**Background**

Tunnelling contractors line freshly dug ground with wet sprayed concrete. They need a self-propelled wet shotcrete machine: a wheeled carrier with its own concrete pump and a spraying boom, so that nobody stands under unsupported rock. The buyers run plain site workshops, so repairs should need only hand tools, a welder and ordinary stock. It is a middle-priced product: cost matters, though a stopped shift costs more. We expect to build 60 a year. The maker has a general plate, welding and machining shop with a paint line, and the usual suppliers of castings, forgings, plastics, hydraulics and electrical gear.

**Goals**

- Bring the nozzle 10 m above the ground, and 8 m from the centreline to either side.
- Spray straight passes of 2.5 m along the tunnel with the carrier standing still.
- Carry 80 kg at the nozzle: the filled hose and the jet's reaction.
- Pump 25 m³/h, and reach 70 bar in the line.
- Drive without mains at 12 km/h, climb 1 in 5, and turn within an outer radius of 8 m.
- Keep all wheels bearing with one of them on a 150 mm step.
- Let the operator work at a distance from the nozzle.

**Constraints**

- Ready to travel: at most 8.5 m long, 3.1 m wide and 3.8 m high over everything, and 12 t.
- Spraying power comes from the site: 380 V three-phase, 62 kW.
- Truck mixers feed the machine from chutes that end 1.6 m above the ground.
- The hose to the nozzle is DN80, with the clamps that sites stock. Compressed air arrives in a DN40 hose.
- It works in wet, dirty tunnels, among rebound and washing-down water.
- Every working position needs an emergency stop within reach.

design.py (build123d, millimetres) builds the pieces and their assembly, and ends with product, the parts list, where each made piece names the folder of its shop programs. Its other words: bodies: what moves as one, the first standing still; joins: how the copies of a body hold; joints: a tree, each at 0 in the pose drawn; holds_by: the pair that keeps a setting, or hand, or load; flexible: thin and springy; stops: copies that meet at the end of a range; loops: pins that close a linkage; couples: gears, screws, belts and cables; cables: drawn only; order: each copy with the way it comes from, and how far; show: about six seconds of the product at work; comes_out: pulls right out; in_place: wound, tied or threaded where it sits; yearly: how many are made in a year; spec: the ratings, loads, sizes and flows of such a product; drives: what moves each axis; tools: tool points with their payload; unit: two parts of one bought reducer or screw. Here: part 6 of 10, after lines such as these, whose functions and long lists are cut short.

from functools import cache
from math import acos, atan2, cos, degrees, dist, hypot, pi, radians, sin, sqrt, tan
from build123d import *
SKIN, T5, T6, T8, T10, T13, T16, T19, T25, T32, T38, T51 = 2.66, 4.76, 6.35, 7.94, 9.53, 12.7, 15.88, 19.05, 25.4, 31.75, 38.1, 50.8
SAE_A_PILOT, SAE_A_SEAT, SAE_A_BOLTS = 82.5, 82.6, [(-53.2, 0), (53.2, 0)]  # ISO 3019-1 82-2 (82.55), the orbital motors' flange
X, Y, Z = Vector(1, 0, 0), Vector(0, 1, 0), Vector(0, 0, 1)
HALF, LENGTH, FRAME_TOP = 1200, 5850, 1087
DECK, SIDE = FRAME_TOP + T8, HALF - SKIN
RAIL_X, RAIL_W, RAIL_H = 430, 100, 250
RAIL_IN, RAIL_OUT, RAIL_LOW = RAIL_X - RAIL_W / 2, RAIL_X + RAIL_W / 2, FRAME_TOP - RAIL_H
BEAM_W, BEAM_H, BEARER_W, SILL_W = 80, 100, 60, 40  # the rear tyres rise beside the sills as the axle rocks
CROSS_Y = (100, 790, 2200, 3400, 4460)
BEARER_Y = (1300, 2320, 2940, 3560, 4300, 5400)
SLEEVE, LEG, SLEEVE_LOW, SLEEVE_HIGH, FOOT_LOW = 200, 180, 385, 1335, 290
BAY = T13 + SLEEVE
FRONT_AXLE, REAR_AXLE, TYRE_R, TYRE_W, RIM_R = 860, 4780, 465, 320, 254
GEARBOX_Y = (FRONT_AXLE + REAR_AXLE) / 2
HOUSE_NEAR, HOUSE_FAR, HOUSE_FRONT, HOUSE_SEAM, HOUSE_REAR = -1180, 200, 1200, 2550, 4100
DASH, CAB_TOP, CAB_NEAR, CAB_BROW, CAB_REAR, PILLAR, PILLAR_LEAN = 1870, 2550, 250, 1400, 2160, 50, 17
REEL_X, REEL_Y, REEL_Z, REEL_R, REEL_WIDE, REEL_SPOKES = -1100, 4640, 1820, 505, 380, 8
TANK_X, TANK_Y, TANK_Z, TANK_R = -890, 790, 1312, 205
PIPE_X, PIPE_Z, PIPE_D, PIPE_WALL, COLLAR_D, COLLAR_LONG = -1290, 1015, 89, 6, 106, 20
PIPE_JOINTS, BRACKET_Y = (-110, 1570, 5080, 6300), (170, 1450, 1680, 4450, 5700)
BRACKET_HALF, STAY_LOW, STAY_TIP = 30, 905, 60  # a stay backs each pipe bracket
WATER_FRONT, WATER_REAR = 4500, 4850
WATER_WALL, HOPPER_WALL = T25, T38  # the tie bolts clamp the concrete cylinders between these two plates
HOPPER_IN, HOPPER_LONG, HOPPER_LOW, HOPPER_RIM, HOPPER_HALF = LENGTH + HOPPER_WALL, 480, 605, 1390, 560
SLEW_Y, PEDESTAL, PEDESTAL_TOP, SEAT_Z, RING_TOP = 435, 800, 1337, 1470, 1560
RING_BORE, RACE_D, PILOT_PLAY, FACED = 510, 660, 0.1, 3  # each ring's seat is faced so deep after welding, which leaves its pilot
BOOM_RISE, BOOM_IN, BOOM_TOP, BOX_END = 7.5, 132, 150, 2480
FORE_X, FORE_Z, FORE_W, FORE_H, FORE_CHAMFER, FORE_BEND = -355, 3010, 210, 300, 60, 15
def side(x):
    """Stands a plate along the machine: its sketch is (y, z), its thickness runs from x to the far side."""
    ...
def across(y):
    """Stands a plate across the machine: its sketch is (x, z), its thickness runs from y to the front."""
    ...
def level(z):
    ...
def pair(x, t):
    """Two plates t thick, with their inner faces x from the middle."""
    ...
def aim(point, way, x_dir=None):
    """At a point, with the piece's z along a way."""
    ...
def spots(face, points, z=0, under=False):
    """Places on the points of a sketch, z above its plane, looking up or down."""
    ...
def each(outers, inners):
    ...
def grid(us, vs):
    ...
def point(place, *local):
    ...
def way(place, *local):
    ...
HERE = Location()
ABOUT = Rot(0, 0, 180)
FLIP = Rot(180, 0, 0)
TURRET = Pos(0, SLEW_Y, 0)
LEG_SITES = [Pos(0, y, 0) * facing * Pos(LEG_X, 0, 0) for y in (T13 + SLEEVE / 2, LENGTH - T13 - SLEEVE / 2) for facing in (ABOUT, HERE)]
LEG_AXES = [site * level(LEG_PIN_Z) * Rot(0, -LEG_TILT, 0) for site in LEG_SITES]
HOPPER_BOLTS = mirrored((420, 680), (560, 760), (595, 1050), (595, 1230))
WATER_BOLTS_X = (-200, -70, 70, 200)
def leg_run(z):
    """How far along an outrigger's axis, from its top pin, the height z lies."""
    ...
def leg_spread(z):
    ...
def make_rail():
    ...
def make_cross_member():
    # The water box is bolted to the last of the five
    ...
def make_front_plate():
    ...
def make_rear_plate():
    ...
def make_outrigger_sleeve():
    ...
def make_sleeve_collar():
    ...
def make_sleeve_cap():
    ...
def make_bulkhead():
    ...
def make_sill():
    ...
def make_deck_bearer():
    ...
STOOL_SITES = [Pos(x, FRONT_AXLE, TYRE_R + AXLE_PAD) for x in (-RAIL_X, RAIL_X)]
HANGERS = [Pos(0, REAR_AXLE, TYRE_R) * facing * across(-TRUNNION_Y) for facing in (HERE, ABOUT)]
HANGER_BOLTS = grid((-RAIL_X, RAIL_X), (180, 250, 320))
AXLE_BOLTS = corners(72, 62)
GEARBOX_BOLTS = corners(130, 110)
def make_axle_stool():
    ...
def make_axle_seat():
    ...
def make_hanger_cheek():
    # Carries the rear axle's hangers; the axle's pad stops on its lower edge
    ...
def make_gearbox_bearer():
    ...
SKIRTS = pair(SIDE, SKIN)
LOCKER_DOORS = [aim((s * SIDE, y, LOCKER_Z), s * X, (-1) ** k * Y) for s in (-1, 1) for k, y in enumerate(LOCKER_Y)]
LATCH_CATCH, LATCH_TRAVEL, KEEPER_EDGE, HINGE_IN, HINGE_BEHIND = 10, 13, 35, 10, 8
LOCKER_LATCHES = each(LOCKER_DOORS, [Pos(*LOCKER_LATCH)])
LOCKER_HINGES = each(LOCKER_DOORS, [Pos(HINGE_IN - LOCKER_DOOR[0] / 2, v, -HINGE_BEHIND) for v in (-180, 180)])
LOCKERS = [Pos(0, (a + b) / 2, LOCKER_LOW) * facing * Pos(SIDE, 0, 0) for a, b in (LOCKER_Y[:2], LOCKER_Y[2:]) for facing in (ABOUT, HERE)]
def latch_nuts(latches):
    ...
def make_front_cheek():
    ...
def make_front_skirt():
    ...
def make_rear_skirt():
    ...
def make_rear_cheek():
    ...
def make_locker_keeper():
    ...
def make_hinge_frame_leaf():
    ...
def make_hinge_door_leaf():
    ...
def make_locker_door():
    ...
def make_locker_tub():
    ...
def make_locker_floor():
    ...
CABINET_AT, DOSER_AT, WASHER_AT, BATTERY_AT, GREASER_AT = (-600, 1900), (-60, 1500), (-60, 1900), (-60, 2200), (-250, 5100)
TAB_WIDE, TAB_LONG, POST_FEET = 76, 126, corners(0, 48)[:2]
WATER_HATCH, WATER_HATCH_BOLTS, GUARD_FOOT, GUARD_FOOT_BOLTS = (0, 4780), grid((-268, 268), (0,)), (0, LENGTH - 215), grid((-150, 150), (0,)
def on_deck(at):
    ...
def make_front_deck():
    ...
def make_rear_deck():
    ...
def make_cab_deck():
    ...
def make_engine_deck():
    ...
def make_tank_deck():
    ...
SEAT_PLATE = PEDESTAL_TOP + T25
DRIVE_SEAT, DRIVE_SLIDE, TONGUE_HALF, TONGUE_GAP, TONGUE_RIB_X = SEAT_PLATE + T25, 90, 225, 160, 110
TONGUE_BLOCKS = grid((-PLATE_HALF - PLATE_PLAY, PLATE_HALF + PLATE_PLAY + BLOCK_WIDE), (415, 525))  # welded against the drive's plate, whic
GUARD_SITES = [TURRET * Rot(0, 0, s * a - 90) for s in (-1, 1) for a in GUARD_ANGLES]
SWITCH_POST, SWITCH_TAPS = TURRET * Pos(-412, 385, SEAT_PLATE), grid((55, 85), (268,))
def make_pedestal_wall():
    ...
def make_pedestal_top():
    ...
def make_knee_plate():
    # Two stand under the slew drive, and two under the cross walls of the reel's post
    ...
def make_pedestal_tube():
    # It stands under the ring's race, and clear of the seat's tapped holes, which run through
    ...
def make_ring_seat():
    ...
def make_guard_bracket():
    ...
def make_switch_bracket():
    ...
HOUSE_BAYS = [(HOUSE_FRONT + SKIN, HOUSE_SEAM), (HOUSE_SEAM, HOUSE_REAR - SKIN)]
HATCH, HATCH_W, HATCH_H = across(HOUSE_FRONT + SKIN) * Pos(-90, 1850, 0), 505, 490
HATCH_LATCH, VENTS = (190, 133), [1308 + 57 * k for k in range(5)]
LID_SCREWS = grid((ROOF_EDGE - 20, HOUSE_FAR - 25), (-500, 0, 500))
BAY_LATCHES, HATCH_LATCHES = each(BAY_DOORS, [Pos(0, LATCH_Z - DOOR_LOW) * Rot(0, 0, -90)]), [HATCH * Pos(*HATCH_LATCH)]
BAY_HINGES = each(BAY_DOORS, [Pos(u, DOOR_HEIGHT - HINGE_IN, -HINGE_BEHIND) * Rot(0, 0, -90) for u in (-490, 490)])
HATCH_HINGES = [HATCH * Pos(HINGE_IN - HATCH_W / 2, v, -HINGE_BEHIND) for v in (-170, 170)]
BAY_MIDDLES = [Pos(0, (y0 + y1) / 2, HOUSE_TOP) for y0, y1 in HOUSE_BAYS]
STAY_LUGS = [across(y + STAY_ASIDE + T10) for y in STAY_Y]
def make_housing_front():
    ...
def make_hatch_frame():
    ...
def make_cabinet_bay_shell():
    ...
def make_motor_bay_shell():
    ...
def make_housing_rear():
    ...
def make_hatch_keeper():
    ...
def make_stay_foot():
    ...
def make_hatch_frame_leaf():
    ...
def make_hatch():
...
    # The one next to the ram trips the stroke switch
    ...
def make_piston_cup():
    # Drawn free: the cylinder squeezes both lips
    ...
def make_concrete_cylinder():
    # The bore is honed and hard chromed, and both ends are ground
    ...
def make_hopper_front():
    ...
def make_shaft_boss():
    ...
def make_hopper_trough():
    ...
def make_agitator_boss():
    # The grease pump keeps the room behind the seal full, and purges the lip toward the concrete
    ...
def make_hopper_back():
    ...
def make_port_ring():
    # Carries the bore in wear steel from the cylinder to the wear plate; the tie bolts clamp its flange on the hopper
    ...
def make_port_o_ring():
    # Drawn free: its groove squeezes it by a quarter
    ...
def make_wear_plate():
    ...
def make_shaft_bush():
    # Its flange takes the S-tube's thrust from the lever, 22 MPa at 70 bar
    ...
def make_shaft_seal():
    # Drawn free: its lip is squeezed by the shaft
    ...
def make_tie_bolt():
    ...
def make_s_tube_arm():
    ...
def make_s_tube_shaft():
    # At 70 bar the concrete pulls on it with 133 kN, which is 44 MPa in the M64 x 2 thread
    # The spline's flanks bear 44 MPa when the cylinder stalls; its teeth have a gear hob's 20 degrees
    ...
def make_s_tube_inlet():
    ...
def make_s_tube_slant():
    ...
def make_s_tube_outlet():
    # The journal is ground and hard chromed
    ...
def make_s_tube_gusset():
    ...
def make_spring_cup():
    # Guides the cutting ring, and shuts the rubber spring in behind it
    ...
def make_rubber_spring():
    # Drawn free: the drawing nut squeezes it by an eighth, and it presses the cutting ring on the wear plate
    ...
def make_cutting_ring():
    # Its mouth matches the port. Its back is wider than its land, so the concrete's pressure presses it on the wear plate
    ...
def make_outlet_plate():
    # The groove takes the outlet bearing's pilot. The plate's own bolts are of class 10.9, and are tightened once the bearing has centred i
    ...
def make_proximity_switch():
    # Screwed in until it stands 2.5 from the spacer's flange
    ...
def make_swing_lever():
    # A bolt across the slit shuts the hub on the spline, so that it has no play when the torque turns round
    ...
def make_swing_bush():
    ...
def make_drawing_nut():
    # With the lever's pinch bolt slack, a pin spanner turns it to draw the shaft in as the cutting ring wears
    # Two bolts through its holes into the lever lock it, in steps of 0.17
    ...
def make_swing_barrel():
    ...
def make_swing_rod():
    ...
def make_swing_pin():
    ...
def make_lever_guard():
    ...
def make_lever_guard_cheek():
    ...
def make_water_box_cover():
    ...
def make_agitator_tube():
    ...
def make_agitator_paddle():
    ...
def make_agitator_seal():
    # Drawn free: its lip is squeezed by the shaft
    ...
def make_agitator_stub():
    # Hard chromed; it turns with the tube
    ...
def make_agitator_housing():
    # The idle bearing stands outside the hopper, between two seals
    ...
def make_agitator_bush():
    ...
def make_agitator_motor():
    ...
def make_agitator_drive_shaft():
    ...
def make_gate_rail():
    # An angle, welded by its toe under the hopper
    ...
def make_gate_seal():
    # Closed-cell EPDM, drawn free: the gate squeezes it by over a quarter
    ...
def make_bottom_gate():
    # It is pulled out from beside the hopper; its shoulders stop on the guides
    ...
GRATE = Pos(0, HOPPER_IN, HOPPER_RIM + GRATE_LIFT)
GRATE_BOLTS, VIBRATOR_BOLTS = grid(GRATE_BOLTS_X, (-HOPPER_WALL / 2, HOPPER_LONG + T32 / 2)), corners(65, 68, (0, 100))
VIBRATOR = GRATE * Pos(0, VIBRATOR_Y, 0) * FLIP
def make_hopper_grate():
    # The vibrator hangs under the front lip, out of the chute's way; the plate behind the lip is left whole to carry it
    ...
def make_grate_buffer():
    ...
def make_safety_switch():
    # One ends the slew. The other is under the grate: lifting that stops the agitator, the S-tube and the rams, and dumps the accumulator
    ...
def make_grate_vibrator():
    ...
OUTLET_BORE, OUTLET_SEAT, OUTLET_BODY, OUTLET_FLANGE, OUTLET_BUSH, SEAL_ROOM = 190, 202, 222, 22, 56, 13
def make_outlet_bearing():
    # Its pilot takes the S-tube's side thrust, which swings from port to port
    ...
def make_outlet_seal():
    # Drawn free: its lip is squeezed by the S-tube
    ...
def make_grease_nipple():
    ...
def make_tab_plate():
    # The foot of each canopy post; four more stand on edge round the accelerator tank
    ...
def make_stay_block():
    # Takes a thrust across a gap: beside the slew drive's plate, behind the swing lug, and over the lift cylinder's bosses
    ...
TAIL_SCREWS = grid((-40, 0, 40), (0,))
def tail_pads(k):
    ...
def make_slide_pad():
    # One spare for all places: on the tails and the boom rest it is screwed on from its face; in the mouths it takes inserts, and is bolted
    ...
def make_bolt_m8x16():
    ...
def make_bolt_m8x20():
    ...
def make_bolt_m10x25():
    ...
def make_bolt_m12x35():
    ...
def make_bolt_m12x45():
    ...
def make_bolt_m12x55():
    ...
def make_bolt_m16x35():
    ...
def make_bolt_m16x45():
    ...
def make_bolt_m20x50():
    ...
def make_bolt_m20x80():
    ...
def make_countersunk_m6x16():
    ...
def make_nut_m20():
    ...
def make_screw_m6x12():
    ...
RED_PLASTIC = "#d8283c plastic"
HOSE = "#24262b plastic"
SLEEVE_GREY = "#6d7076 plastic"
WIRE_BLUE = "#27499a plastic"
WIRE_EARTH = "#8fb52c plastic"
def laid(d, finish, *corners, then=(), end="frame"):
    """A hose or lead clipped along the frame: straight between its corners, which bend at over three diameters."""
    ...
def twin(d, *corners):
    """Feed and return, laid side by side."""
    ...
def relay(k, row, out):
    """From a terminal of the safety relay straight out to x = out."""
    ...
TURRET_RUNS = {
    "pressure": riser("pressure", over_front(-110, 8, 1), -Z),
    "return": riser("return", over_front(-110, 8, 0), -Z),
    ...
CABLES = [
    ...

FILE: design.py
    laid(7, SLEEVE_GREY, (995, 1400, 1140), (1100, 1400, 1140), (1100, 2190, 1140), (1165, 2190, 1140), (1165, 2900, 1140), (1165, 2900, 1560), (1020, 2900, 1560)),
    # Wash water, accelerator and air
    laid(20, HOSE, (-787, 900, 1135), (-560, 900, 1135), (-560, 1100, 1135), (-560, 1100, 760), (-560, 1700, 760), (-240, 1700, 760), (-240, 1700, 1240), (-240, 1810, 1240)),
    laid(14, HOSE, (-250, 1990, 1260), (-250, 2100, 1260), (-250, 2100, 1120), (-400, 2100, 1120), (-400, 2380, 1120), (-140, 2380, 1120), (-140, 4000, 1120), (-140, 4000, 1240), (-140, 4260, 1240), (-140, 4260, 1120), (-660, 4260, 1120), (-660, 5600, 1120), (-660, 5600, 1280), (-1040, 5600, 1280), (-1040, 5600, 1160), (-1040, 5815, 1160)),
    laid(20, HOSE, (700, 820, 1180), (700, 1130, 1180), (540, 1130, 1180), (540, 1130, 820), (320, 1130, 820), (320, 1130, 1040), (-360, 1130, 1040), (-360, 1680, 1040), (-360, 1680, 1235), (-360, 1420, 1235), (-250, 1420, 1235)),
    laid(20, HOSE, (-250, 1420, 1455), (-460, 1420, 1455), (-460, 1420, 1120), (-300, 1420, 1120), (-300, 1680, 1120), (-300, 1680, 960), (-300, 480, 960), (80, 480, 960), (80, 480, 1150), then=TURRET_RUNS["accelerator"][1:]),
    laid(42, HOSE, (198, 73, 385), (198, 180, 385), (198, 180, 1000), (-260, 180, 1000), (-260, 500, 1000), (20, 500, 1000), (20, 500, 1150), then=TURRET_RUNS["air"][1:]),
    # Mains: three phases and earth from the slip rings, isolator to breaker to starter, six leads and earth to the motor, the small pumps
    laid(11, HOSE, (-428, 4620, 1840), (-280, 4620, 1840), (-280, 4460, 1840), (-280, 4460, 1180), (-400, 4460, 1180), (-400, 2243, 1180), (-480, 2243, 1180), (-545, 2240, 1180), (-780, 2240, 1180), (-780, 2243, 1778), (-658, 2243, 1778)),
    laid(11, HOSE, (-428, 4660, 1840), (-280, 4660, 1840), (-280, 4660, 1200), (-460, 4660, 1200), (-460, 3980, 1200), (-340, 3980, 1200), (-340, 2220, 1200), (-340, 2220, 1280), (-420, 2220, 1280), (-420, 2220, 1160), (-780, 2220, 1160), (-780, 2300, 1160), (-780, 2300, 1778), (-780, 2210, 1778), (-658, 2210, 1778)),
    laid(11, HOSE, (-428, 4620, 1800), (-260, 4620, 1800), (-260, 4440, 1800), (-260, 4440, 1180), (-360, 4440, 1180), (-360, 2540, 1180), (-360, 2540, 1260), (-540, 2540, 1260), (-540, 2260, 1260), (-540, 2260, 1160), (-800, 2260, 1160), (-800, 2260, 1778), (-800, 2177, 1778), (-658, 2177, 1778)),
    laid(9, WIRE_EARTH, (-428, 4660, 1800), (-300, 4660, 1800), (-300, 4660, 1260), (-420, 4660, 1260), (-420, 3980, 1260), (-320, 3980, 1260), (-320, 3980, 1160), (-320, 2300, 1160), (-320, 2300, 1240), (-575, 2300, 1240)),
    laid(10, HOSE, (-658, 2243, 1652), (-760, 2243, 1652), (-760, 2243, 1580), (-760, 2097, 1580), (-760, 2097, 1788), (-652, 2097, 1788)),
    laid(10, HOSE, (-652, 2097, 1642), (-700, 2097, 1642), (-700, 2097, 1558), (-840, 2097, 1558), (-840, 2280, 1558), (-760, 2280, 1558), (-760, 2180, 1558), (-682, 2180, 1558)),
    laid(10, HOSE, (-658, 2210, 1652), (-820, 2210, 1652), (-820, 2060, 1652), (-820, 2060, 1788), (-652, 2060, 1788)),
    laid(10, HOSE, (-652, 2060, 1642), (-740, 2060, 1642), (-740, 2150, 1642), (-740, 2150, 1558), (-682, 2150, 1558)),
    laid(10, HOSE, (-658, 2177, 1652), (-740, 2177, 1652), (-740, 2023, 1652), (-740, 2023, 1788), (-652, 2023, 1788)),
    laid(10, HOSE, (-652, 2023, 1642), (-800, 2023, 1642), (-800, 2120, 1642), (-800, 2120, 1558), (-682, 2120, 1558)),
    laid(10, HOSE, (-682, 2270, 1372), (-740, 2270, 1372), (-740, 2270, 1140), (-740, 2200, 1140), (-580, 2200, 1140), (-580, 2540, 1140), (-580, 2540, 1640), (-660, 2540, 1640), (-660, 2930, 1640)),
    laid(10, HOSE, (-682, 2240, 1372), (-740, 2240, 1372), (-740, 2240, 1260), (-740, 2160, 1260), (-740, 2160, 1160), (-400, 2160, 1160), (-400, 2520, 1160), (-620, 2520, 1160), (-620, 2520, 1720), (-620, 2600, 1720), (-620, 2600, 1640), (-620, 2930, 1640)),
    laid(10, HOSE, (-682, 2210, 1372), (-820, 2210, 1372), (-820, 2280, 1372), (-820, 2280, 1160), (-820, 2140, 1160), (-560, 2140, 1160), (-580, 2140, 1720), (-580, 2560, 1720), (-580, 2560, 1640), (-580, 2930, 1640)),
    laid(10, HOSE, (-682, 2180, 1372), (-800, 2180, 1372), (-800, 1920, 1372), (-800, 1920, 1160), (-560, 1920, 1160), (-560, 1920, 1680), (-560, 2620, 1680), (-660, 2620, 1680), (-660, 2930, 1680)),
    laid(10, HOSE, (-682, 2150, 1372), (-740, 2150, 1372), (-740, 2150, 1300), (-640, 2150, 1300), (-640, 1880, 1300), (-640, 1880, 1180), (-540, 1880, 1180), (-540, 1880, 1680), (-540, 2820, 1680), (-620, 2820, 1680), (-620, 2930, 1680)),
    laid(10, HOSE, (-682, 2120, 1372), (-740, 2120, 1372), (-740, 2120, 1160), (-820, 2120, 1160), (-820, 1880, 1160), (-500, 1880, 1160), (-500, 1880, 1680), (-500, 2840, 1680), (-580, 2840, 1680), (-580, 2930, 1680)),
    laid(9, WIRE_EARTH, (-575, 2300, 1280), (-540, 2300, 1280), (-540, 2540, 1280), (-540, 2540, 1640), (-540, 2930, 1640)),
    laid(9, WIRE_EARTH, (-575, 2300, 1320), (-500, 2300, 1320), (-500, 2300, 1120)),
    laid(5, WIRE_EARTH, (-890, 1570, 1125), (-890, 1570, 1200), (-850, 1570, 1295), (-917, 1570, 1295)),
    laid(10, HOSE, (-682, 2090, 1372), (-740, 2090, 1372), (-740, 2090, 1180), (-740, 1780, 1180), (-60, 1780, 1180), (-60, 1780, 1340), (-60, 1690, 1340)),
    laid(10, HOSE, (-682, 2060, 1372), (-780, 2060, 1372), (-780, 1940, 1372), (-780, 1940, 1140), (-780, 2020, 1140), (180, 2020, 1140), (180, 1900, 1140), (180, 1900, 1240), (130, 1900, 1240)),
    # 24 V in the cabinet
    laid(5, HOSE, (-682, 2060, 1558), (-780, 2060, 1558), (-780, 1934, 1558), (-780, 1934, 1768), (-670, 1934, 1768)),
    laid(5, HOSE, (-682, 2030, 1558), (-740, 2030, 1558), (-740, 1911, 1558), (-740, 1911, 1768), (-670, 1911, 1768)),
    laid(6, RED_PLASTIC, (-670, 1934, 1662), (-720, 1934, 1662), (-720, 1934, 1580), (-720, 2300, 1580), (-720, 2300, 1278), (-720, 2220, 1278), (-628, 2220, 1278)),
    laid(6, WIRE_BLUE, (-670, 1866, 1662), (-760, 1866, 1662), (-760, 2080, 1662), (-760, 2080, 1278), (-760, 2180, 1278), (-628, 2180, 1278)),
    laid(6, RED_PLASTIC, (-628, 2140, 1278), (-720, 2140, 1278), (-720, 2000, 1278), (-720, 2000, 1558), *relay(2, 1, -720)[::-1]),
    laid(5, WIRE_BLUE, (-628, 2100, 1278), (-700, 2100, 1278), (-700, 2000, 1278), (-700, 2000, 1600), (-700, 1870, 1600), *relay(5, 1, -700)[::-1]),
    laid(5, RED_PLASTIC, (-628, 2060, 1278), (-660, 2060, 1278), (-660, 2060, 1320), (-660, 1790, 1320), (-700, 1790, 1320), (-700, 1790, 1768), (-646, 1790, 1768)),
    laid(5, WIRE_BLUE, (-628, 2020, 1278), (-680, 2020, 1278), (-680, 2020, 1320), (-680, 1820, 1320), (-720, 1820, 1320), (-720, 1750, 1320), (-720, 1750, 1768), (-646, 1750, 1768)),
    laid(5, WIRE_BLUE, (-628, 1940, 1278), (-660, 1940, 1284), (-660, 1818, 1284), (-622, 1818, 1284)),
    laid(9, SLEEVE_GREY, (-646, 1690, 1662), (-740, 1690, 1662), (-740, 1800, 1662), (-740, 1800, 1312), (-740, 1720, 1312), (-622, 1720, 1312)),
    laid(9, SLEEVE_GREY, (-646, 1590, 1662), (-700, 1590, 1662), (-700, 1520, 1662), (-700, 1520, 1558), (-700, 1630, 1558), (-652, 1630, 1558)),
    laid(9, SLEEVE_GREY, (-646, 1770, 1662), (-700, 1770, 1662), (-700, 1770, 1278), (-700, 1980, 1278), (-628, 1980, 1278)),
    # Into the safety relay: the stop buttons of cab, housing, hopper, wash coupling and cabinet, the radio's stop, and the grate switch
    laid(7, HOSE, *relay(0, -1, -770), (-770, 1960, 1140), (-200, 1960, 1140), (-200, 1340, 1140), (-200, 1340, 1220), (220, 1340, 1220), (220, 1220, 1220), (1000, 1220, 1220), (1000, 1220, 1760), (1000, 1330, 1760), (1000, 1330, 1820)),
    laid(7, HOSE, (1005, 1330, 1820), (1005, 1330, 1785), (1080, 1350, 1785), (1080, 1350, 1450), (1147, 1350, 1450)),
    laid(7, HOSE, *relay(6, -1, -770), (-770, 1840, 1180), (-520, 1840, 1180), (-520, 2500, 1180), (-1100, 2500, 1180), (-1100, 3900, 1180), (-1100, 3900, 1250), (-1100, 4050, 1250)),
    laid(7, HOSE, *relay(1, -1, -850), (-850, 1950, 1140), (-850, 2160, 1140), (-540, 2160, 1140), (-540, 3250, 1133), (-380, 3250, 1160), (-380, 4120, 1160), (740, 4120, 1160), (740, 4220, 1270), (740, 4500, 1270), (740, 4600, 1160), (740, 4820, 1160), (620, 4820, 1160), (620, 5380, 1160), (1040, 5380, 1160), (1040, 5800, 1160)),
    laid(7, HOSE, (1033, 5800, 1160), (1015, 5480, 1160), (1015, 5480, 1104), (-960, 5480, 1104), (-960, 5480, 1160), (-960, 5800, 1160)),
    laid(7, HOSE, *relay(4, 1, -855), (-855, 1610, 1558), (-855, 1610, 1655), (-895, 1610, 1655)),
    laid(6, HOSE, *relay(7, 1, -730), (-730, 1710, 1558), (-652, 1710, 1558)),
    laid(6, HOSE, *relay(4, -1, -760), (-760, 1900, 1140), (-330, 1900, 1140), (-330, 4040, 1140), (-400, 4040, 1230), (-400, 4300, 1230), (-470, 4400, 1350), (-470, 5830, 1350), (-320, 5830, 1350)),
    # Out of it: starter, valve driver board, the PLC's output supply, the dump valve, the diesel's fuel solenoid; and its reset and signal to the PLC
    laid(5, RED_PLASTIC, *relay(3, -1, -800), (-800, 2200, 1472), (-800, 2200, 1600), (-740, 2200, 1600), (-740, 2200, 1558), (-740, 2240, 1558), (-682, 2240, 1558)),
    laid(5, RED_PLASTIC, *relay(5, -1, -720), (-720, 1870, 1276), (-720, 1818, 1276), (-622, 1818, 1276)),
    laid(5, RED_PLASTIC, *relay(6, 1, -735), (-735, 1850, 1810), (-735, 1710, 1810), (-735, 1710, 1768), (-646, 1710, 1768)),

    laid(7, HOSE, *relay(2, -1, -785), (-785, 1930, 1190), (-450, 1930, 1190), (-450, 2500, 1190), (-215, 2500, 1190), (-215, 3960, 1190), (-170, 4060, 1265), (-170, 4780, 1265), (15, 4780, 1285), (15, 4835, 1285)),
    laid(7, HOSE, *relay(7, -1, -790), (-790, 1815, 1150), (-430, 1815, 1150), (-430, 2360, 1150), (165, 2360, 1150), (165, 2895, 1150), (165, 2895, 1820), (275, 2895, 1820), (275, 2895, 1700), (275, 2840, 1700), (620, 2840, 1700)),
    laid(6, SLEEVE_GREY, *relay(3, 1, -765), (-765, 1910, 1620), (-765, 1750, 1620), (-765, 1750, 1662), (-646, 1750, 1662)),
    # Looms from the driver board to the turret and from the PLC's outputs to the valve block; battery and engine, lamps, switches and small motors
    laid(16, HOSE, (-622, 1720, 1248), (-700, 1720, 1248), (-700, 1540, 1248), (-700, 1540, 1360), (-700, 1660, 1360), (-700, 1660, 1160), (-240, 1660, 1160), (-240, 1660, 940), (-240, 660, 940), (40, 660, 940), (40, 360, 940), (40, 360, 1150), then=TURRET_RUNS["loom"][1:]),
    laid(12, HOSE, (-646, 1670, 1662), (-885, 1670, 1662), (-885, 1670, 1340), (-885, 2220, 1340), (-885, 2220, 1180), (-560, 2220, 1180), (-560, 2220, 1300), (-560, 2540, 1300), (-560, 2540, 1120), (-180, 2540, 1120), (-180, 4000, 1120), (-180, 4000, 1285), (-180, 4760, 1285), (92, 4760, 1285), (92, 4835, 1285)),
    laid(10, RED_PLASTIC, (-628, 2180, 1242), (-720, 2180, 1242), (-720, 2180, 1140), (-720, 2060, 1140), (-190, 2060, 1140), (-190, 2060, 1400), (-190, 2200, 1400), (-190, 2200, 1345)),
    laid(10, WIRE_BLUE, (-628, 2140, 1242), (-720, 2140, 1242), (-720, 2140, 1160), (-720, 2040, 1160), (70, 2040, 1160), (70, 2040, 1400), (70, 2200, 1400), (70, 2200, 1345)),
    laid(12, RED_PLASTIC, (-180, 2285, 1300), (-180, 2420, 1300), (-180, 2420, 1040), (320, 2420, 1040), (320, 2540, 1040), (320, 2540, 1160), (480, 2540, 1160), (480, 3200, 1160), (480, 3200, 1500), (620, 3200, 1500)),
    laid(12, WIRE_BLUE, (60, 2285, 1300), (60, 2860, 1300), (60, 2860, 1840), (220, 2860, 1840), (220, 2860, 1500), (220, 3160, 1500), (620, 3160, 1500)),
    laid(10, HOSE, (-628, 2200, 1242), (-760, 2200, 1242), (-760, 2200, 1140), (-760, 2040, 1140), (180, 2040, 1140), (180, 2880, 1140), (180, 2880, 1820), (260, 2880, 1820), (260, 2880, 1700), (260, 2800, 1700), (620, 2800, 1700)),
    *twin(4, (-625, 1940, 1242), (-680, 1940, 1242), (-680, 1940, 1140), (-280, 1940, 1140), (-280, 1620, 1140), (-280, 1620, 820), (-500, 1620, 820), (-500, 260, 820), (-1140, 260, 820), (-1140, 260, 600), (-1140, 180, 600), (-1140, 180, 880), (-1040, 180, 880), (-1040, 80, 880), (-1040, 80, 1000), (-1120, 80, 1000), (-1120, -37, 1000)),
    *twin(4, (-625, 1980, 1242), (-680, 1980, 1242), (-680, 1980, 1160), (-260, 1980, 1160), (-260, 1680, 1160), (-260, 1680, 1060), (360, 1680, 1060), (360, 1680, 920), (360, 280, 920), (360, 280, 620), (1200, 280, 620), (1200, 200, 620), (1120, 200, 620), (1120, 200, 1000), (1120, -37, 1000)),
    laid(7, HOSE, (-628, 2000, 1242), (-700, 2000, 1242), (-700, 2000, 1140), (-700, 1720, 1140), (-300, 1720, 1140), (-300, 1720, 820), (-540, 1720, 820), (-540, 1120, 820), (-540, 1120, 1280), (-540, 880, 1280), (-440, 880, 1280), (-440, 880, 1630), (-440, 796, 1630), (-374, 796, 1630)),
    laid(6, HOSE, (-628, 2120, 1242), (-680, 2120, 1242), (-680, 2120, 1140), (-360, 2120, 1140), (-360, 2480, 1140), (-360, 2480, 1220), (-280, 2480, 1220), (-280, 2480, 880), (-360, 2480, 880), (-360, 4690, 880), (-360, 4690, 798), (-307, 4690, 798)),
    laid(6, HOSE, (-628, 2100, 1242), (-680, 2100, 1242), (-680, 2100, 1160), (-380, 2100, 1160), (-380, 2460, 1160), (-380, 2460, 1240), (-300, 2460, 1240), (-300, 2460, 960), (-300, 4480, 960), (360, 4480, 960), (360, 4480, 798), (360, 4690, 798), (307, 4690, 798)),
    laid(9, HOSE, (-628, 2080, 1242), (-680, 2080, 1242), (-680, 2080, 1140), (-340, 2080, 1140), (-340, 4080, 1140), (-175, 4050, 1140), (-175, 4050, 1325), (-175, 4700, 1325), (-160, 5763, 1305), (-110, 5763, 1305)),
    laid(7, HOSE, (-628, 2060, 1242), (-680, 2060, 1242), (-680, 2060, 1160), (-340, 2060, 1160), (-340, 4000, 1160), (-340, 4000, 1240), (-440, 4000, 1240), (-440, 5100, 1240), (-440, 5100, 1160), (-310, 5100, 1160)),
    laid(9, HOSE, (-628, 2040, 1242), (-760, 2040, 1242), (-760, 2040, 1320), (-680, 2040, 1320), (-680, 2040, 1180), (-340, 2040, 1180), (-340, 3840, 1180), (-80, 3840, 1180), (-80, 3840, 1245), (-80, 4720, 1245), (-80, 4720, 1420), (540, 4720, 1420), (540, 4720, 2040), (540, 4510, 2040)),
    laid(6, HOSE, (-628, 2020, 1242), (-680, 2020, 1242), (-680, 2020, 1160), (-200, 2020, 1160), (-200, 2020, 1320), (-200, 1540, 1320), (-200, 1540, 1200), (-150, 1540, 1200)),
    # The cab's loom: key, selectors and direction lever, and on to the travel pump's control and the brake valve block's coils
    laid(10, HOSE, (-646, 1610, 1662), (-780, 1610, 1662), (-780, 1600, 1140), (-420, 1600, 1140), (-420, 1300, 1140), (140, 1300, 1140), (140, 1320, 1195), (240, 1320, 1195), (240, 1240, 1195), (240, 1240, 1760), (920, 1240, 1760), (920, 1330, 1760), (920, 1330, 1820)),
    laid(8, HOSE, (914, 1330, 1820), (914, 1330, 1785), (486, 1330, 1785), (486, 1330, 1820)),
    laid(6, HOSE, (474, 1330, 1820), (474, 1330, 1785), (406, 1330, 1785), (406, 1330, 1820)),
    laid(6, HOSE, (480, 1336, 1820), (480, 1336, 1700), (480, 1556, 1700), (675, 1556, 1700)),
    laid(6, HOSE, (750, 1500, 1200), (880, 1500, 1200), (880, 1500, 1112), (880, 3560, 1112), (880, 3560, 1483)),
    laid(6, HOSE, (396, 1330, 1820), (396, 1330, 1112), (396, 2400, 1112), (968, 2400, 1112), (968, 2400, 1180), (968, 2370, 1180)),
    # Slew encoder, aerial and operator panel
    laid(6, HOSE, (-646, 1650, 1662), (-800, 1650, 1662), (-800, 1740, 1160), (-320, 1740, 1160), (-320, 1740, 850), (0, 1300, 850), (0, 1050, 945), (0, 952, 945)),
    laid(5, HOSE, (-710, 1560, 1485), (-760, 1560, 1485), (-760, 1560, 1180), (-500, 1560, 1180), (-500, 1560, 2060), (-450, 1626, 2060), (-450, 1626, 2117)),
    laid(7, SLEEVE_GREY, (-646, 1730, 1662), (-840, 1730, 1662), (-840, 1730, 1400), (-870, 1780, 1400), (-870, 1780, 1655), (-915, 1780, 1655)),
]


def copies(piece, places):
    return [place * piece for place in places]


def made(folder, material, finish):
    return {"folder": folder, "material": material, "finish": finish}


def bought(name, material, finish, grams):
    return {"bought": name, "material": material, "finish": finish, "grams": grams}


def run(name, first, last):
    return [f"{name}-{k}" for k in range(first, last + 1)]


def join(kind, copy, *others):
    return [[copy, other, kind] for other in others]


def put(source, travel, *names):
    return {"put": list(names), "from": list(source), "travel": travel}


def pivot(place, axis=(0, 0, 1)):
    return {"at": point(place, 0, 0, 0), "axis": way(place, *axis)}


def hinge(name, on, moves, place, axis=(0, 0, 1), span=None):
    return {"name": name, "type": "hinge", "on": on, "moves": moves, **pivot(place, axis)} | ({"range": list(span)} if span else {})


def slide(name, on, moves, place, span, axis=(0, 0, 1)):
    return hinge(name, on, moves, place, axis, span) | {"type": "slide"}


def stroke(name, on, place, long, closed, travel):
    """A pinned cylinder: its barrel swings on a body, and its rod slides."""
    return [hinge(f"{name} barrel", on, f"{name} barrel", place, ACROSS), slide(f"{name} rod", f"{name} barrel", f"{name} rod", place, (closed - long, closed + travel - long))]


def door(k, place, opening, holds_by, **first):
    return hinge(f"door {k}", "frame", f"door {k}", place, (0, -1, 0), (0, opening)) | {"after": {f"latch {k}": LATCH_TRAVEL, **first}, "holds_by": holds_by}


def drive(joint, fixed, moving, rated, peak, speed, brake=True):
    return {"joint": joint, "by": [fixed, moving], "rated": rated, "peak": peak, "speed": speed, "brake": brake}


ACROSS = (1, 0, 0)
SHOULDER_RANGE, ELBOW_RANGE = (-25 - BOOM_RISE, 60 - BOOM_RISE), (-25 + BOOM_RISE, 65 + BOOM_RISE)
SWUNG_OUT = {"after": {"slew": -180}}  # over the housing the boom can only be raised
STEER_RANGE, AXLE_RATIO = (-30, 26), 16
AXLE_BODIES = {1: "frame", 2: "rear axle"}
PAD_SIDES = [Vector(way(pad, 0, 0, 1)) for pad in tail_pads(1)]  # the way that each pad of a station faces


if __name__ == "__main__":
    assembly = Compound(children=[
        *copies(make_rail(), [aim((x, T13, FRAME_TOP - RAIL_H / 2), Y) for x in (-RAIL_X, RAIL_X)]),  # Rail
        *copies(make_cross_member(), [aim((-RAIL_IN, y, FRAME_TOP - BEAM_H / 2), X) for y in CROSS_Y]),  # Cross member
        across(T13) * make_front_plate(),  # Front plate-1
        across(LENGTH) * make_rear_plate(),  # Rear plate-1
        *copies(make_outrigger_sleeve(), LEG_AXES),  # Outrigger sleeve
        *copies(make_sleeve_collar(), each(LEG_AXES, [level(leg_run(SLEEVE_LOW))])),  # Sleeve collar
        *copies(make_sleeve_cap(), each(LEG_SITES, [Pos(leg_spread(SLEEVE_HIGH), 0, SLEEVE_HIGH)])),  # Sleeve cap
        *copies(make_bulkhead(), [Pos(0, y, 0) * facing * across(T10 / 2) for y in (BAY + T10 / 2, LENGTH - BAY - T10 / 2) for facing in (ABOUT, HERE)]),  # Bulkhead
        *copies(make_sill(), [aim((s * (SIDE - SILL_W / 2), BAY + T10, FRAME_TOP - BEAM_H / 2), Y) for s in (-1, 1)]),  # Sill
        *copies(make_deck_bearer(), [aim((x, y, FRAME_TOP - BEAM_H / 2), X) for y in BEARER_Y for x in (SILL_W - SIDE, RAIL_OUT)]),  # Deck bearer
        *copies(make_axle_stool(), each(STOOL_SITES, [level(T19)])),  # Axle stool
        *copies(make_axle_seat(), STOOL_SITES),  # Axle seat
        *copies(make_hanger_cheek(), each([Pos(0, REAR_AXLE, TYRE_R)], pair(RAIL_X - T38 / 2, T38))),  # Hanger cheek
        Pos(0, GEARBOX_Y, RAIL_LOW - T16) * make_gearbox_bearer(),  # Gearbox bearer-1
        *copies(make_front_cheek(), SKIRTS),  # Front cheek
        *copies(make_front_skirt(), SKIRTS),  # Front skirt
        *copies(make_rear_skirt(), SKIRTS),  # Rear skirt
        *copies(make_rear_cheek(), SKIRTS),  # Rear cheek
        *copies(make_locker_keeper(), each(LOCKER_LATCHES, [level(-T6)])),  # Locker keeper
        *copies(make_hinge_frame_leaf(), LOCKER_HINGES),  # Hinge frame leaf
        *copies(make_hinge_door_leaf(), LOCKER_HINGES),  # Hinge door leaf
        *copies(make_locker_door(), LOCKER_DOORS),  # Locker door
        *copies(make_weld_nut_m6(), latch_nuts(LOCKER_LATCHES)),  # Weld nut M6
        *copies(make_locker_tub(), each(LOCKERS, [level(SKIN)])),  # Locker tub
        *copies(make_locker_floor(), LOCKERS),  # Locker floor
        level(FRAME_TOP) * make_front_deck(),  # Front deck-1
        level(FRAME_TOP) * make_rear_deck(),  # Rear deck-1
        level(FRAME_TOP) * make_cab_deck(),  # Cab deck-1
        level(FRAME_TOP) * make_engine_deck(),  # Engine deck-1
        level(FRAME_TOP) * make_tank_deck(),  # Tank deck-1
        *copies(make_pedestal_wall(), [TURRET * Rot(0, 0, a) * across(PEDESTAL / 2) for a in (0, 90, 180, 270)]),  # Pedestal wall
        TURRET * level(PEDESTAL_TOP) * make_pedestal_top(),  # Pedestal top-1
        *copies(make_knee_plate(), each([TURRET * Pos(0, PEDESTAL / 2, PEDESTAL_TOP)], pair(TONGUE_RIB_X, T10))),  # Knee plate
        *copies(make_stay_block(), each(spots(TURRET, TONGUE_BLOCKS, SEAT_PLATE), [Rot(0, 0, 90)])),  # Stay block
        TURRET * level(SEAT_PLATE) * make_pedestal_tube(),  # Pedestal tube-1
        TURRET * level(SEAT_Z + FACED - T32) * make_ring_seat(),  # Ring seat-1
        *copies(make_guard_bracket(), GUARD_SITES),  # Guard bracket
        SWITCH_POST * across(0) * make_switch_bracket(),  # Switch bracket-1
        across(HOUSE_FRONT + SKIN) * make_housing_front(),  # Housing front-1
        across(HOUSE_FRONT + SKIN) * make_hatch_frame(),  # Hatch frame-1
        across(sum(HOUSE_BAYS[0]) / 2) * make_cabinet_bay_shell(),  # Cabinet bay shell-1
        across(sum(HOUSE_BAYS[1]) / 2) * make_motor_bay_shell(),  # Motor bay shell-1
        across(HOUSE_REAR) * make_housing_rear(),  # Housing rear-1
        *copies(make_locker_keeper(), each(BAY_LATCHES, [level(-T6)])),  # Locker keeper
        *copies(make_hatch_keeper(), each(HATCH_LATCHES, [level(-T6)])),  # Hatch keeper
        *copies(make_stay_foot(), STAY_LUGS),  # Stay foot
        *copies(make_hinge_frame_leaf(), BAY_HINGES[:2]),  # Hinge frame leaf
        *copies(make_hinge_door_leaf(), BAY_HINGES[:2]),  # Hinge door leaf
        *copies(make_hinge_frame_leaf(), BAY_HINGES[2:]),  # Hinge frame leaf
        *copies(make_hinge_door_leaf(), BAY_HINGES[2:]),  # Hinge door leaf
        *copies(make_hatch_frame_leaf(), HATCH_HINGES),  # Hatch frame leaf
        *copies(make_hinge_door_leaf(), HATCH_HINGES),  # Hinge door leaf
        HATCH * make_hatch(),  # Hatch-1
        *copies(make_weld_nut_m6(), latch_nuts(HATCH_LATCHES)),  # Weld nut M6
        *copies(make_front_louvre(), [aim((HATCH.position.X, HOUSE_FRONT + SKIN, z - 10), -X, -Y) for z in VENTS]),  # Front louvre
        across(sum(HOUSE_BAYS[0]) / 2) * make_cabinet_bay_wall(),  # Cabinet bay wall-1
        across(sum(HOUSE_BAYS[1]) / 2) * make_motor_bay_wall(),  # Motor bay wall-1
        *copies(make_weld_nut_m6(), each(BAY_MIDDLES, spots(HERE, LID_SCREWS, -SKIN, True))),  # Weld nut M6
        level(DECK) * make_cab_front(),  # Cab front-1
        level(DASH - T5) * make_dash(),  # Dash-1
        *copies(make_front_pillar(), [Pos(x, HOUSE_FRONT + 35, DASH) * Rot(0, 0, -90) * Rot(0, -PILLAR_LEAN, 0) for x in PILLAR_X]),  # Front pillar
        *copies(make_rear_pillar(), [on_deck((x, CAB_REAR - 8 - PILLAR / 2)) for x in PILLAR_X]),  # Rear pillar
        side(CAB_NEAR + SKIN) * make_cab_roof(),  # Cab roof-1
        *copies(make_roof_cheek(), [side(CAB_NEAR), side(SIDE - SKIN)]),  # Roof cheek
        across(CAB_REAR - 8 + SKIN) * make_cab_back(),  # Cab back-1
        Pos(PILLAR_X[1], CAB_REAR - 8 - PILLAR, DECK + 300) * make_grab_handle(),  # Grab handle-1
        *copies(make_cab_step(), [Pos(HALF, CAB_STEP_Y, z) for z in CAB_STEP_Z]),  # Cab step
        *copies(make_step_stringer(), [across(CAB_STEP_Y + y) for y in (-STEP_WIDE / 2, STEP_WIDE / 2 + T8)]),  # Step stringer
        *copies(make_motor_bed(), [on_deck((MOTOR_X + u, MOTOR_Y)) for u, _ in MOTOR_FEET[::2]]),  # Motor bed
        *copies(make_engine_bed(), [on_deck((ENGINE_X + u, ENGINE_Y)) for u, _ in ENGINE_FEET[::2]]),  # Engine bed
        OIL_TANK * across(OIL_L / 2) * make_oil_tank_shell(),  # Oil tank shell-1
        SUCTION_PORT * make_suction_port(),  # Suction port-1
        OIL_TANK * side(OIL_W / 2 - T5) * make_oil_tank_side(),  # Oil tank side-1
        *copies(make_oil_tank_end(), [OIL_TANK * across(y) for y in (-OIL_L / 2, OIL_L / 2 + T5)]),  # Oil tank end
        *copies(make_weld_socket(), TANK_PORTS),  # Weld socket
        OIL_TANK * side(BAFFLE_X) * make_tank_baffle(),  # Tank baffle-1
        TANK_DRAIN * make_weld_socket(),  # Weld socket-6
        OIL_TANK * level(OIL_H) * make_oil_tank_lid(),  # Oil tank lid-1
        *copies(make_knee_plate(), [aim((-RAIL_OUT, y, FRAME_TOP), Y, -X) for y in KNEE_Y]),  # Knee plate
        *copies(make_post_plate(), [on_deck((FORE_X + 15, REST_Y - 25)), REEL_POST * level(-T16)]),  # Post plate
        Pos(FORE_X, REST_Y, POST_BED) * make_rest_post(),  # Rest post-1
        REST * make_rest_cradle(),  # Rest cradle-1
        *copies(make_rest_rib(), each([REST * level(-rest_section(T8)[1])], REST_RIBS)),  # Rest rib
        *copies(make_slide_pad(), each([REST], rest_pads())),  # Slide pad
        *copies(make_countersunk_m6x16(), each(each([REST], rest_pads()), spots(HERE, TAIL_SCREWS, T13 - 3.03))),  # Countersunk M6x16
        *copies(make_bolt_m10x25(), each(each([REST * level(-rest_section(T8)[1])], REST_RIBS), spots(HERE, REST_BOLTS, T10))),  # Bolt M10x25
        REEL_POST * make_reel_post(),  # Reel post-1
        REEL_POST * level(REEL_Z - 110 - T16 - POST_BED) * make_post_plate(),  # Post plate-3
        *copies(make_guide_post(), [on_deck((x, GUIDE_Y)) for x in GUIDE_X]),  # Guide post
        *copies(make_guide_bar(), [aim((GUIDE_X[0] + 20, GUIDE_Y, GUIDE_TOP - drop), X) for drop in (40, 170, 300)]),  # Guide bar
        *copies(make_guide_brace(), [side(x - T6 / 2) for x in GUIDE_X]),  # Guide brace
        across(LEVER_Y) * make_swing_lug(),  # Swing lug-1
        aim((SWING_BASE[0] + 65, LEVER_Y, DECK), -X, Z) * make_stay_block(),  # Stay block-5
        *copies(make_tank_cradle(), [Pos(TANK_X, 0, 0) * across(TANK_Y + s * TANK_SEAT + T8 / 2) for s in (-1, 1)]),  # Tank cradle
        *copies(make_tab_plate(), [on_deck(DOSE_TANK) * Rot(0, 0, a) * side(half + 1) * Pos(0, TAB_WIDE / 2) * Rot(0, 0, 90) for a, half in zip((0, 90, 180, 270), 2 * DOSE_TANK_HALF)]),  # Tab plate
        *copies(make_bracket_stay(), [across(y - BRACKET_HALF + (T10 - T6) / 2) for y in BRACKET_Y]),  # Bracket stay
        *copies(make_pipe_bracket(), [Pos(PIPE_X, y, PIPE_Z - PIPE_D / 2 - T6) for y in BRACKET_Y]),  # Pipe bracket
        *copies(make_rear_step(), [Pos(s * STEP_X, LENGTH, STEP_Z) * side(0) for s in (-1, 1)]),  # Rear step
        *copies(make_step_cheek(), [Pos(s * x, LENGTH, STEP_Z) * side(-T5 / 2) for s in (-1, 1) for x in (STEP_X - 250, HALF - 10)]),  # Step cheek
        *copies(make_lamp_hood(), HOODS),  # Lamp hood
        *copies(make_manifold_bracket(), [side(AIR_X[0] + 15), side(AIR_X[1] - 15 - T10)]),  # Manifold bracket
        aim((AIR_X[0], AIR_Y, AIR_Z), X) * make_air_manifold(),  # Air manifold-1
        aim((-60, AIR_Y, AIR_Z), X) * make_manifold_sleeve(),  # Manifold sleeve-1
        on_deck((CABINET_AT[0] + 100, CABINET_AT[1] + 400)) * make_earth_stud(),  # Earth stud-1
        *copies(make_mirror_socket(), MIRROR_SOCKETS),  # Mirror socket
        *copies(make_mirror_foot(), MIRROR_FEET),  # Mirror foot
        *copies(make_weld_nut_m6(), each(MIRROR_FEET, spots(HERE, MIRROR_SCREWS, -SKIN, True))),  # Weld nut M6
        *copies(make_screw_m6x12(), each(MIRROR_FEET, spots(HERE, MIRROR_SCREWS, T5))),  # Screw M6x12
        *copies(make_outrigger_foot(), each(LEG_SITES, [Pos(leg_spread(FOOT_LOW + T16), 0, FOOT_LOW)])),  # Outrigger foot
        *copies(make_foot_lug(), each(LEG_SITES, [across(-40), across(40 + T13)])),  # Foot lug
        *copies(make_outrigger_leg(), LEG_AXES),  # Outrigger leg
        *copies(make_jack_barrel(), JACKS),  # Jack barrel
        *copies(make_jack_rod(), JACKS),  # Jack rod
        *copies(make_foot_pin(), FOOT_PINS),  # Foot pin
        *copies(make_circlip_30(), each(FOOT_PINS, [level(LEG + 0.35)])),  # Circlip 30
        *copies(make_jack_pin(), TOP_PINS),  # Jack pin
        *copies(make_circlip_30(), each(TOP_PINS, [level(BAY + 0.35)])),  # Circlip 30
        *copies(make_axle_housing(), AXLES),  # Axle housing
        *copies(make_axle_pinion(), PROPS),  # Axle pinion
        *copies(make_axle_shaft(), AXLES),  # Axle shaft
        *copies(make_steering_knuckle(), KNUCKLES),  # Steering knuckle
        *copies(make_wheel_hub(), WHEELS),  # Wheel hub
        *copies(make_tie_rod(), [flat_strut(axle, near, far) for axle, _, _, near, far, _ in STEERING]),  # Tie rod
        *copies(make_steering_barrel(), STEER_BARRELS),  # Steering barrel
        *copies(make_steering_rod(), [place * level(long - STEER_CLOSED) for place, long in zip(STEER_BARRELS, STEER_LENGTHS)]),  # Steering rod
        *copies(make_pin_washer(), each(KNUCKLES, ARM_PINS)),  # Pin washer
        *copies(make_pin_washer(), BASE_PINS),  # Pin washer
        *copies(make_bolt_m12x35(), each(KNUCKLES, each(ARM_PINS, [level(T6)]))),  # Bolt M12x35
        *copies(make_bolt_m12x35(), each(BASE_PINS, [level(T6)])),  # Bolt M12x35
        *copies(make_rim(), WHEELS),  # Rim
        *copies(make_tyre(), WHEELS),  # Tyre
        *copies(make_bolt_m20x50(), each(WHEELS, spots(HERE, WHEEL_STUDS, 12))),  # Bolt M20x50
        *copies(make_bolt_m20x50(), each(STOOL_SITES, spots(HERE, AXLE_BOLTS, T19))),  # Bolt M20x50
        *copies(make_axle_hanger(), HANGERS),  # Axle hanger
        *copies(make_trunnion_bush(), each(HANGERS, [level(-1)])),  # Trunnion bush
        *copies(make_grease_nipple(), each(HANGERS, [HANGER_NIPPLE])),  # Grease nipple
        *copies(make_bolt_m20x80(), each(HANGERS, spots(HERE, HANGER_BOLTS, T51))),  # Bolt M20x80
        GEARBOX * make_travel_gearbox(),  # Travel gearbox-1
        GEARBOX * make_gearbox_output(),  # Gearbox output-1
        *copies(make_bolt_m16x45(), spots(Pos(0, GEARBOX_Y, RAIL_LOW), GEARBOX_BOLTS)),  # Bolt M16x45
        *copies(make_propeller_shaft(), PROPS),  # Propeller shaft
        *copies(make_bolt_m10x25(), each(PROPS, spots(HERE, FLANGE_BOLTS, 10) + spots(HERE, FLANGE_BOLTS, PROP_LONG - 10, True))),  # Bolt M10x25
        across(WATER_REAR) * make_water_box_rear(),  # Water box rear-1
        *copies(make_cylinder_socket(), spots(across(WATER_REAR + T13), PORTS)),  # Cylinder socket
        across(WATER_REAR - WATER_WALL) * make_water_box_trough(),  # Water box trough-1
        *copies(make_water_box_stay(), spots(across(WATER_REAR - WATER_WALL), TIE_BOLTS)),  # Water box stay
        across(WATER_FRONT + T32) * make_water_box_front(),  # Water box front-1
        *copies(make_weld_nut_m12(), SENSORS),  # Weld nut M12
        WATER_DRAIN * make_weld_socket(),  # Weld socket-7
        *copies(make_ram_barrel(), RAMS),  # Ram barrel
        *copies(make_ram_rod(), RAM_RODS),  # Ram rod
        *copies(make_bolt_m16x45(), spots(across(WATER_FRONT - 25), RAM_BOLTS)),  # Bolt M16x45
        *copies(make_spacer_tube(), each(SPACERS, [level(T19)])),  # Spacer tube
        *copies(make_spacer_flange(), each(SPACERS, [HERE, level(SPACER_LONG - T19)])),  # Spacer flange
        *copies(make_bolt_m12x35(), each(SPACERS, spots(HERE, SPACER_BOLTS, T19))),  # Bolt M12x35
        *copies(make_piston_cup(), each(SPACERS, [level(SPACER_LONG)])),  # Piston cup
        *copies(make_bolt_m12x35(), each(SPACERS, spots(HERE, SPACER_BOLTS, SPACER_LONG - T19, True))),  # Bolt M12x35
        *copies(make_concrete_cylinder(), [aim((x, WATER_REAR, z), Y) for x, z in PORTS]),  # Concrete cylinder
        across(HOPPER_IN) * make_hopper_front(),  # Hopper front-1
        SHAFT_BOSS * make_shaft_boss(),  # Shaft boss-1
        across(HOPPER_BACK) * make_hopper_trough(),  # Hopper trough-1
        across(HOPPER_BACK + T32) * make_hopper_back(),  # Hopper back-1
        *copies(make_agitator_boss(), AGITATOR_ENDS),  # Agitator boss
        *copies(make_gate_rail(), each([GATE, GATE * ABOUT], [aim((GATE_GUIDE / 2, GATE_HALF + 2 + GATE_ANGLE[2], -GATE_ANGLE[1]), -X, -Y)])),  # Gate rail

        *copies(make_port_ring(), PORT_RINGS),  # Port ring
        *copies(make_port_o_ring(), [port * level(z) for z in (HOPPER_WALL - GROOVE_DEEP / 2, GROOVE_DEEP / 2 - PORT_FLOOR) for port in PORT_RINGS]),  # Port O-ring
        *copies(make_port_o_ring(), spots(across(WATER_REAR), PORTS, GROOVE_DEEP / 2)),  # Port O-ring
        across(HOPPER_IN + WEAR_PLATE) * make_wear_plate(),  # Wear plate-1
        *copies(make_bolt_m12x55(), spots(across(LENGTH), WEAR_BOLTS)),  # Bolt M12x55
        SHAFT_BOSS * make_shaft_bush(),  # Shaft bush-1
        SHAFT_BOSS * level(SHAFT_BUSH + 1) * make_shaft_seal(),  # Shaft seal-1
        *copies(make_tie_bolt(), spots(across(HOPPER_IN - 2 - TIE_LONG), TIE_BOLTS)),  # Tie bolt
        *copies(make_nut_m20(), spots(across(WATER_FRONT), TIE_BOLTS)),  # Nut M20
        S_TUBE * level(S_ARM) * make_s_tube_arm(),  # S-tube arm-1
        S_TUBE * level(SHAFT_AT) * make_s_tube_shaft(),  # S-tube shaft-1
        S_MOUTH * ABOUT * make_s_tube_inlet(),  # S-tube inlet-1
        S_MOUTH * ABOUT * level(S_KNEE) * Rot(0, 45, 0) * make_s_tube_slant(),  # S-tube slant-1
        S_TUBE * ABOUT * make_s_tube_outlet(),  # S-tube outlet-1
        S_TUBE * across(T13 / 2) * make_s_tube_gusset(),  # S-tube gusset-1
        S_MOUTH * level(S_ARM - CUP_DEEP) * make_spring_cup(),  # Spring cup-1
        S_MOUTH * level(S_ARM - RUBBER_SPRING) * make_rubber_spring(),  # Rubber spring-1
        S_MOUTH * make_cutting_ring(),  # Cutting ring-1
        across(OUTLET_FACE) * make_outlet_plate(),  # Outlet plate-1
        *copies(make_bolt_m16x45(), spots(across(OUTLET_FACE), SERVICE_BOLTS, under=True)),  # Bolt M16x45
        *copies(make_proximity_switch(), SENSORS),  # Proximity switch
        WATER_DRAIN * level(PORT_LONG) * make_ball_valve(),  # Ball valve-1
        *copies(make_bolt_m16x35(), spots(across(LENGTH - T13), HOPPER_BOLTS)),  # Bolt M16x35
        *copies(make_bolt_m12x45(), spots(across(WATER_FRONT + T32), grid(WATER_BOLTS_X, (FRAME_TOP - BEAM_H / 2,)), under=True)),  # Bolt M12x45
        S_TUBE * level(LEVER_AT) * make_swing_lever(),  # Swing lever-1
        *copies(make_swing_bush(), each(SWING_PINS, [level((SWING_FORK - SWING_BUSH_LONG) / 2)])),  # Swing bush
        S_TUBE * level(LEVER_AT - NUT_LONG) * make_drawing_nut(),  # Drawing nut-1
        *copies(make_bolt_m12x45(), spots(S_TUBE, LOCK_BOLTS, LEVER_AT - NUT_LONG, True)),  # Bolt M12x45
        S_TUBE * level(LEVER_AT) * PINCH_BOLT * make_bolt_m20x80(),  # Bolt M20x80-13
        SWING_CYLINDER * make_swing_barrel(),  # Swing barrel-1
        SWING_CYLINDER * level(dist(SWING_BASE, LEVER_PIN) - SWING_CLOSED) * make_swing_rod(),  # Swing rod-1
        SWING_PINS[0] * make_swing_pin(),  # Swing pin-1
        SWING_PINS[1] * make_swing_pin(),  # Swing pin-2
        SWING_PINS[0] * level(SWING_FORK + 0.35) * make_circlip_30(),  # Circlip 30-9
        SWING_PINS[1] * level(SWING_FORK + 0.35) * make_circlip_30(),  # Circlip 30-10
        on_deck(GUARD_FOOT) * side(0) * make_lever_guard(),  # Lever guard-1
        side(LEVER_GUARD[0]) * make_lever_guard_cheek(),  # Lever guard cheek-1
        on_deck(WATER_HATCH) * make_water_box_cover(),  # Water box cover-1
        *copies(make_bolt_m8x16(), spots(on_deck(GUARD_FOOT), GUARD_FOOT_BOLTS, SKIN) + spots(on_deck(WATER_HATCH), WATER_HATCH_BOLTS, SKIN)),  # Bolt M8x16
        AGITATOR * aim((13 - HOPPER_HALF, 0, 0), X) * make_agitator_tube(),  # Agitator tube-1
        *copies(make_agitator_paddle(), [AGITATOR * Rot(a, 0, 0) * Pos(x, 0, -T10 / 2) for x in (-370, 370) for a in (0, 180)]),  # Agitator paddle
        *copies(make_agitator_seal(), [*each(AGITATOR_ENDS, [level(1 - T10)]), AGITATOR_FACES[0] * level(33)]),  # Agitator seal
        AGITATOR_ENDS[0] * make_agitator_stub(),  # Agitator stub-1
        AGITATOR_FACES[0] * make_agitator_housing(),  # Agitator housing-1
        AGITATOR_FACES[0] * level(-5) * make_agitator_bush(),  # Agitator bush-1
        AGITATOR_FACES[1] * make_agitator_motor(),  # Agitator motor-1
        AGITATOR_FACES[1] * make_agitator_drive_shaft(),  # Agitator drive shaft-1
        *copies(make_bolt_m12x35(), each(AGITATOR_FACES, spots(HERE, SAE_A_BOLTS, AGITATOR_EAR))),  # Bolt M12x35
        *copies(make_bolt_m16x35(), each(AGITATOR_ENDS, [aim((0, 30, -40), Y)])),  # Bolt M16x35
        GATE * FLIP * make_gate_seal(),  # Gate seal-1
        GATE * level(GATE_ANGLE[2] - GATE_ANGLE[1]) * make_bottom_gate(),  # Bottom gate-1
        *copies(make_grate_buffer(), spots(GRATE, GRATE_BOLTS, -GRATE_LIFT)),  # Grate buffer
        GRATE_SWITCH * make_safety_switch(),  # Safety switch-1
        *copies(make_screw_m6x12(), spots(GRATE_SWITCH, SWITCH_SCREWS, SWITCH_SOLE)),  # Screw M6x12
        GRATE * make_hopper_grate(),  # Hopper grate-1
        *copies(make_bolt_m10x25(), spots(GRATE, GRATE_BOLTS, T8)),  # Bolt M10x25
        VIBRATOR * make_grate_vibrator(),  # Grate vibrator-1
        *copies(make_bolt_m8x20(), spots(VIBRATOR, VIBRATOR_BOLTS, 12)),  # Bolt M8x20
        OUTLET * make_outlet_bearing(),  # Outlet bearing-1
        *copies(make_outlet_seal(), [OUTLET * level(OUTLET_BUSH), OUTLET * level(SEAL_ROOM) * FLIP]),  # Outlet seal
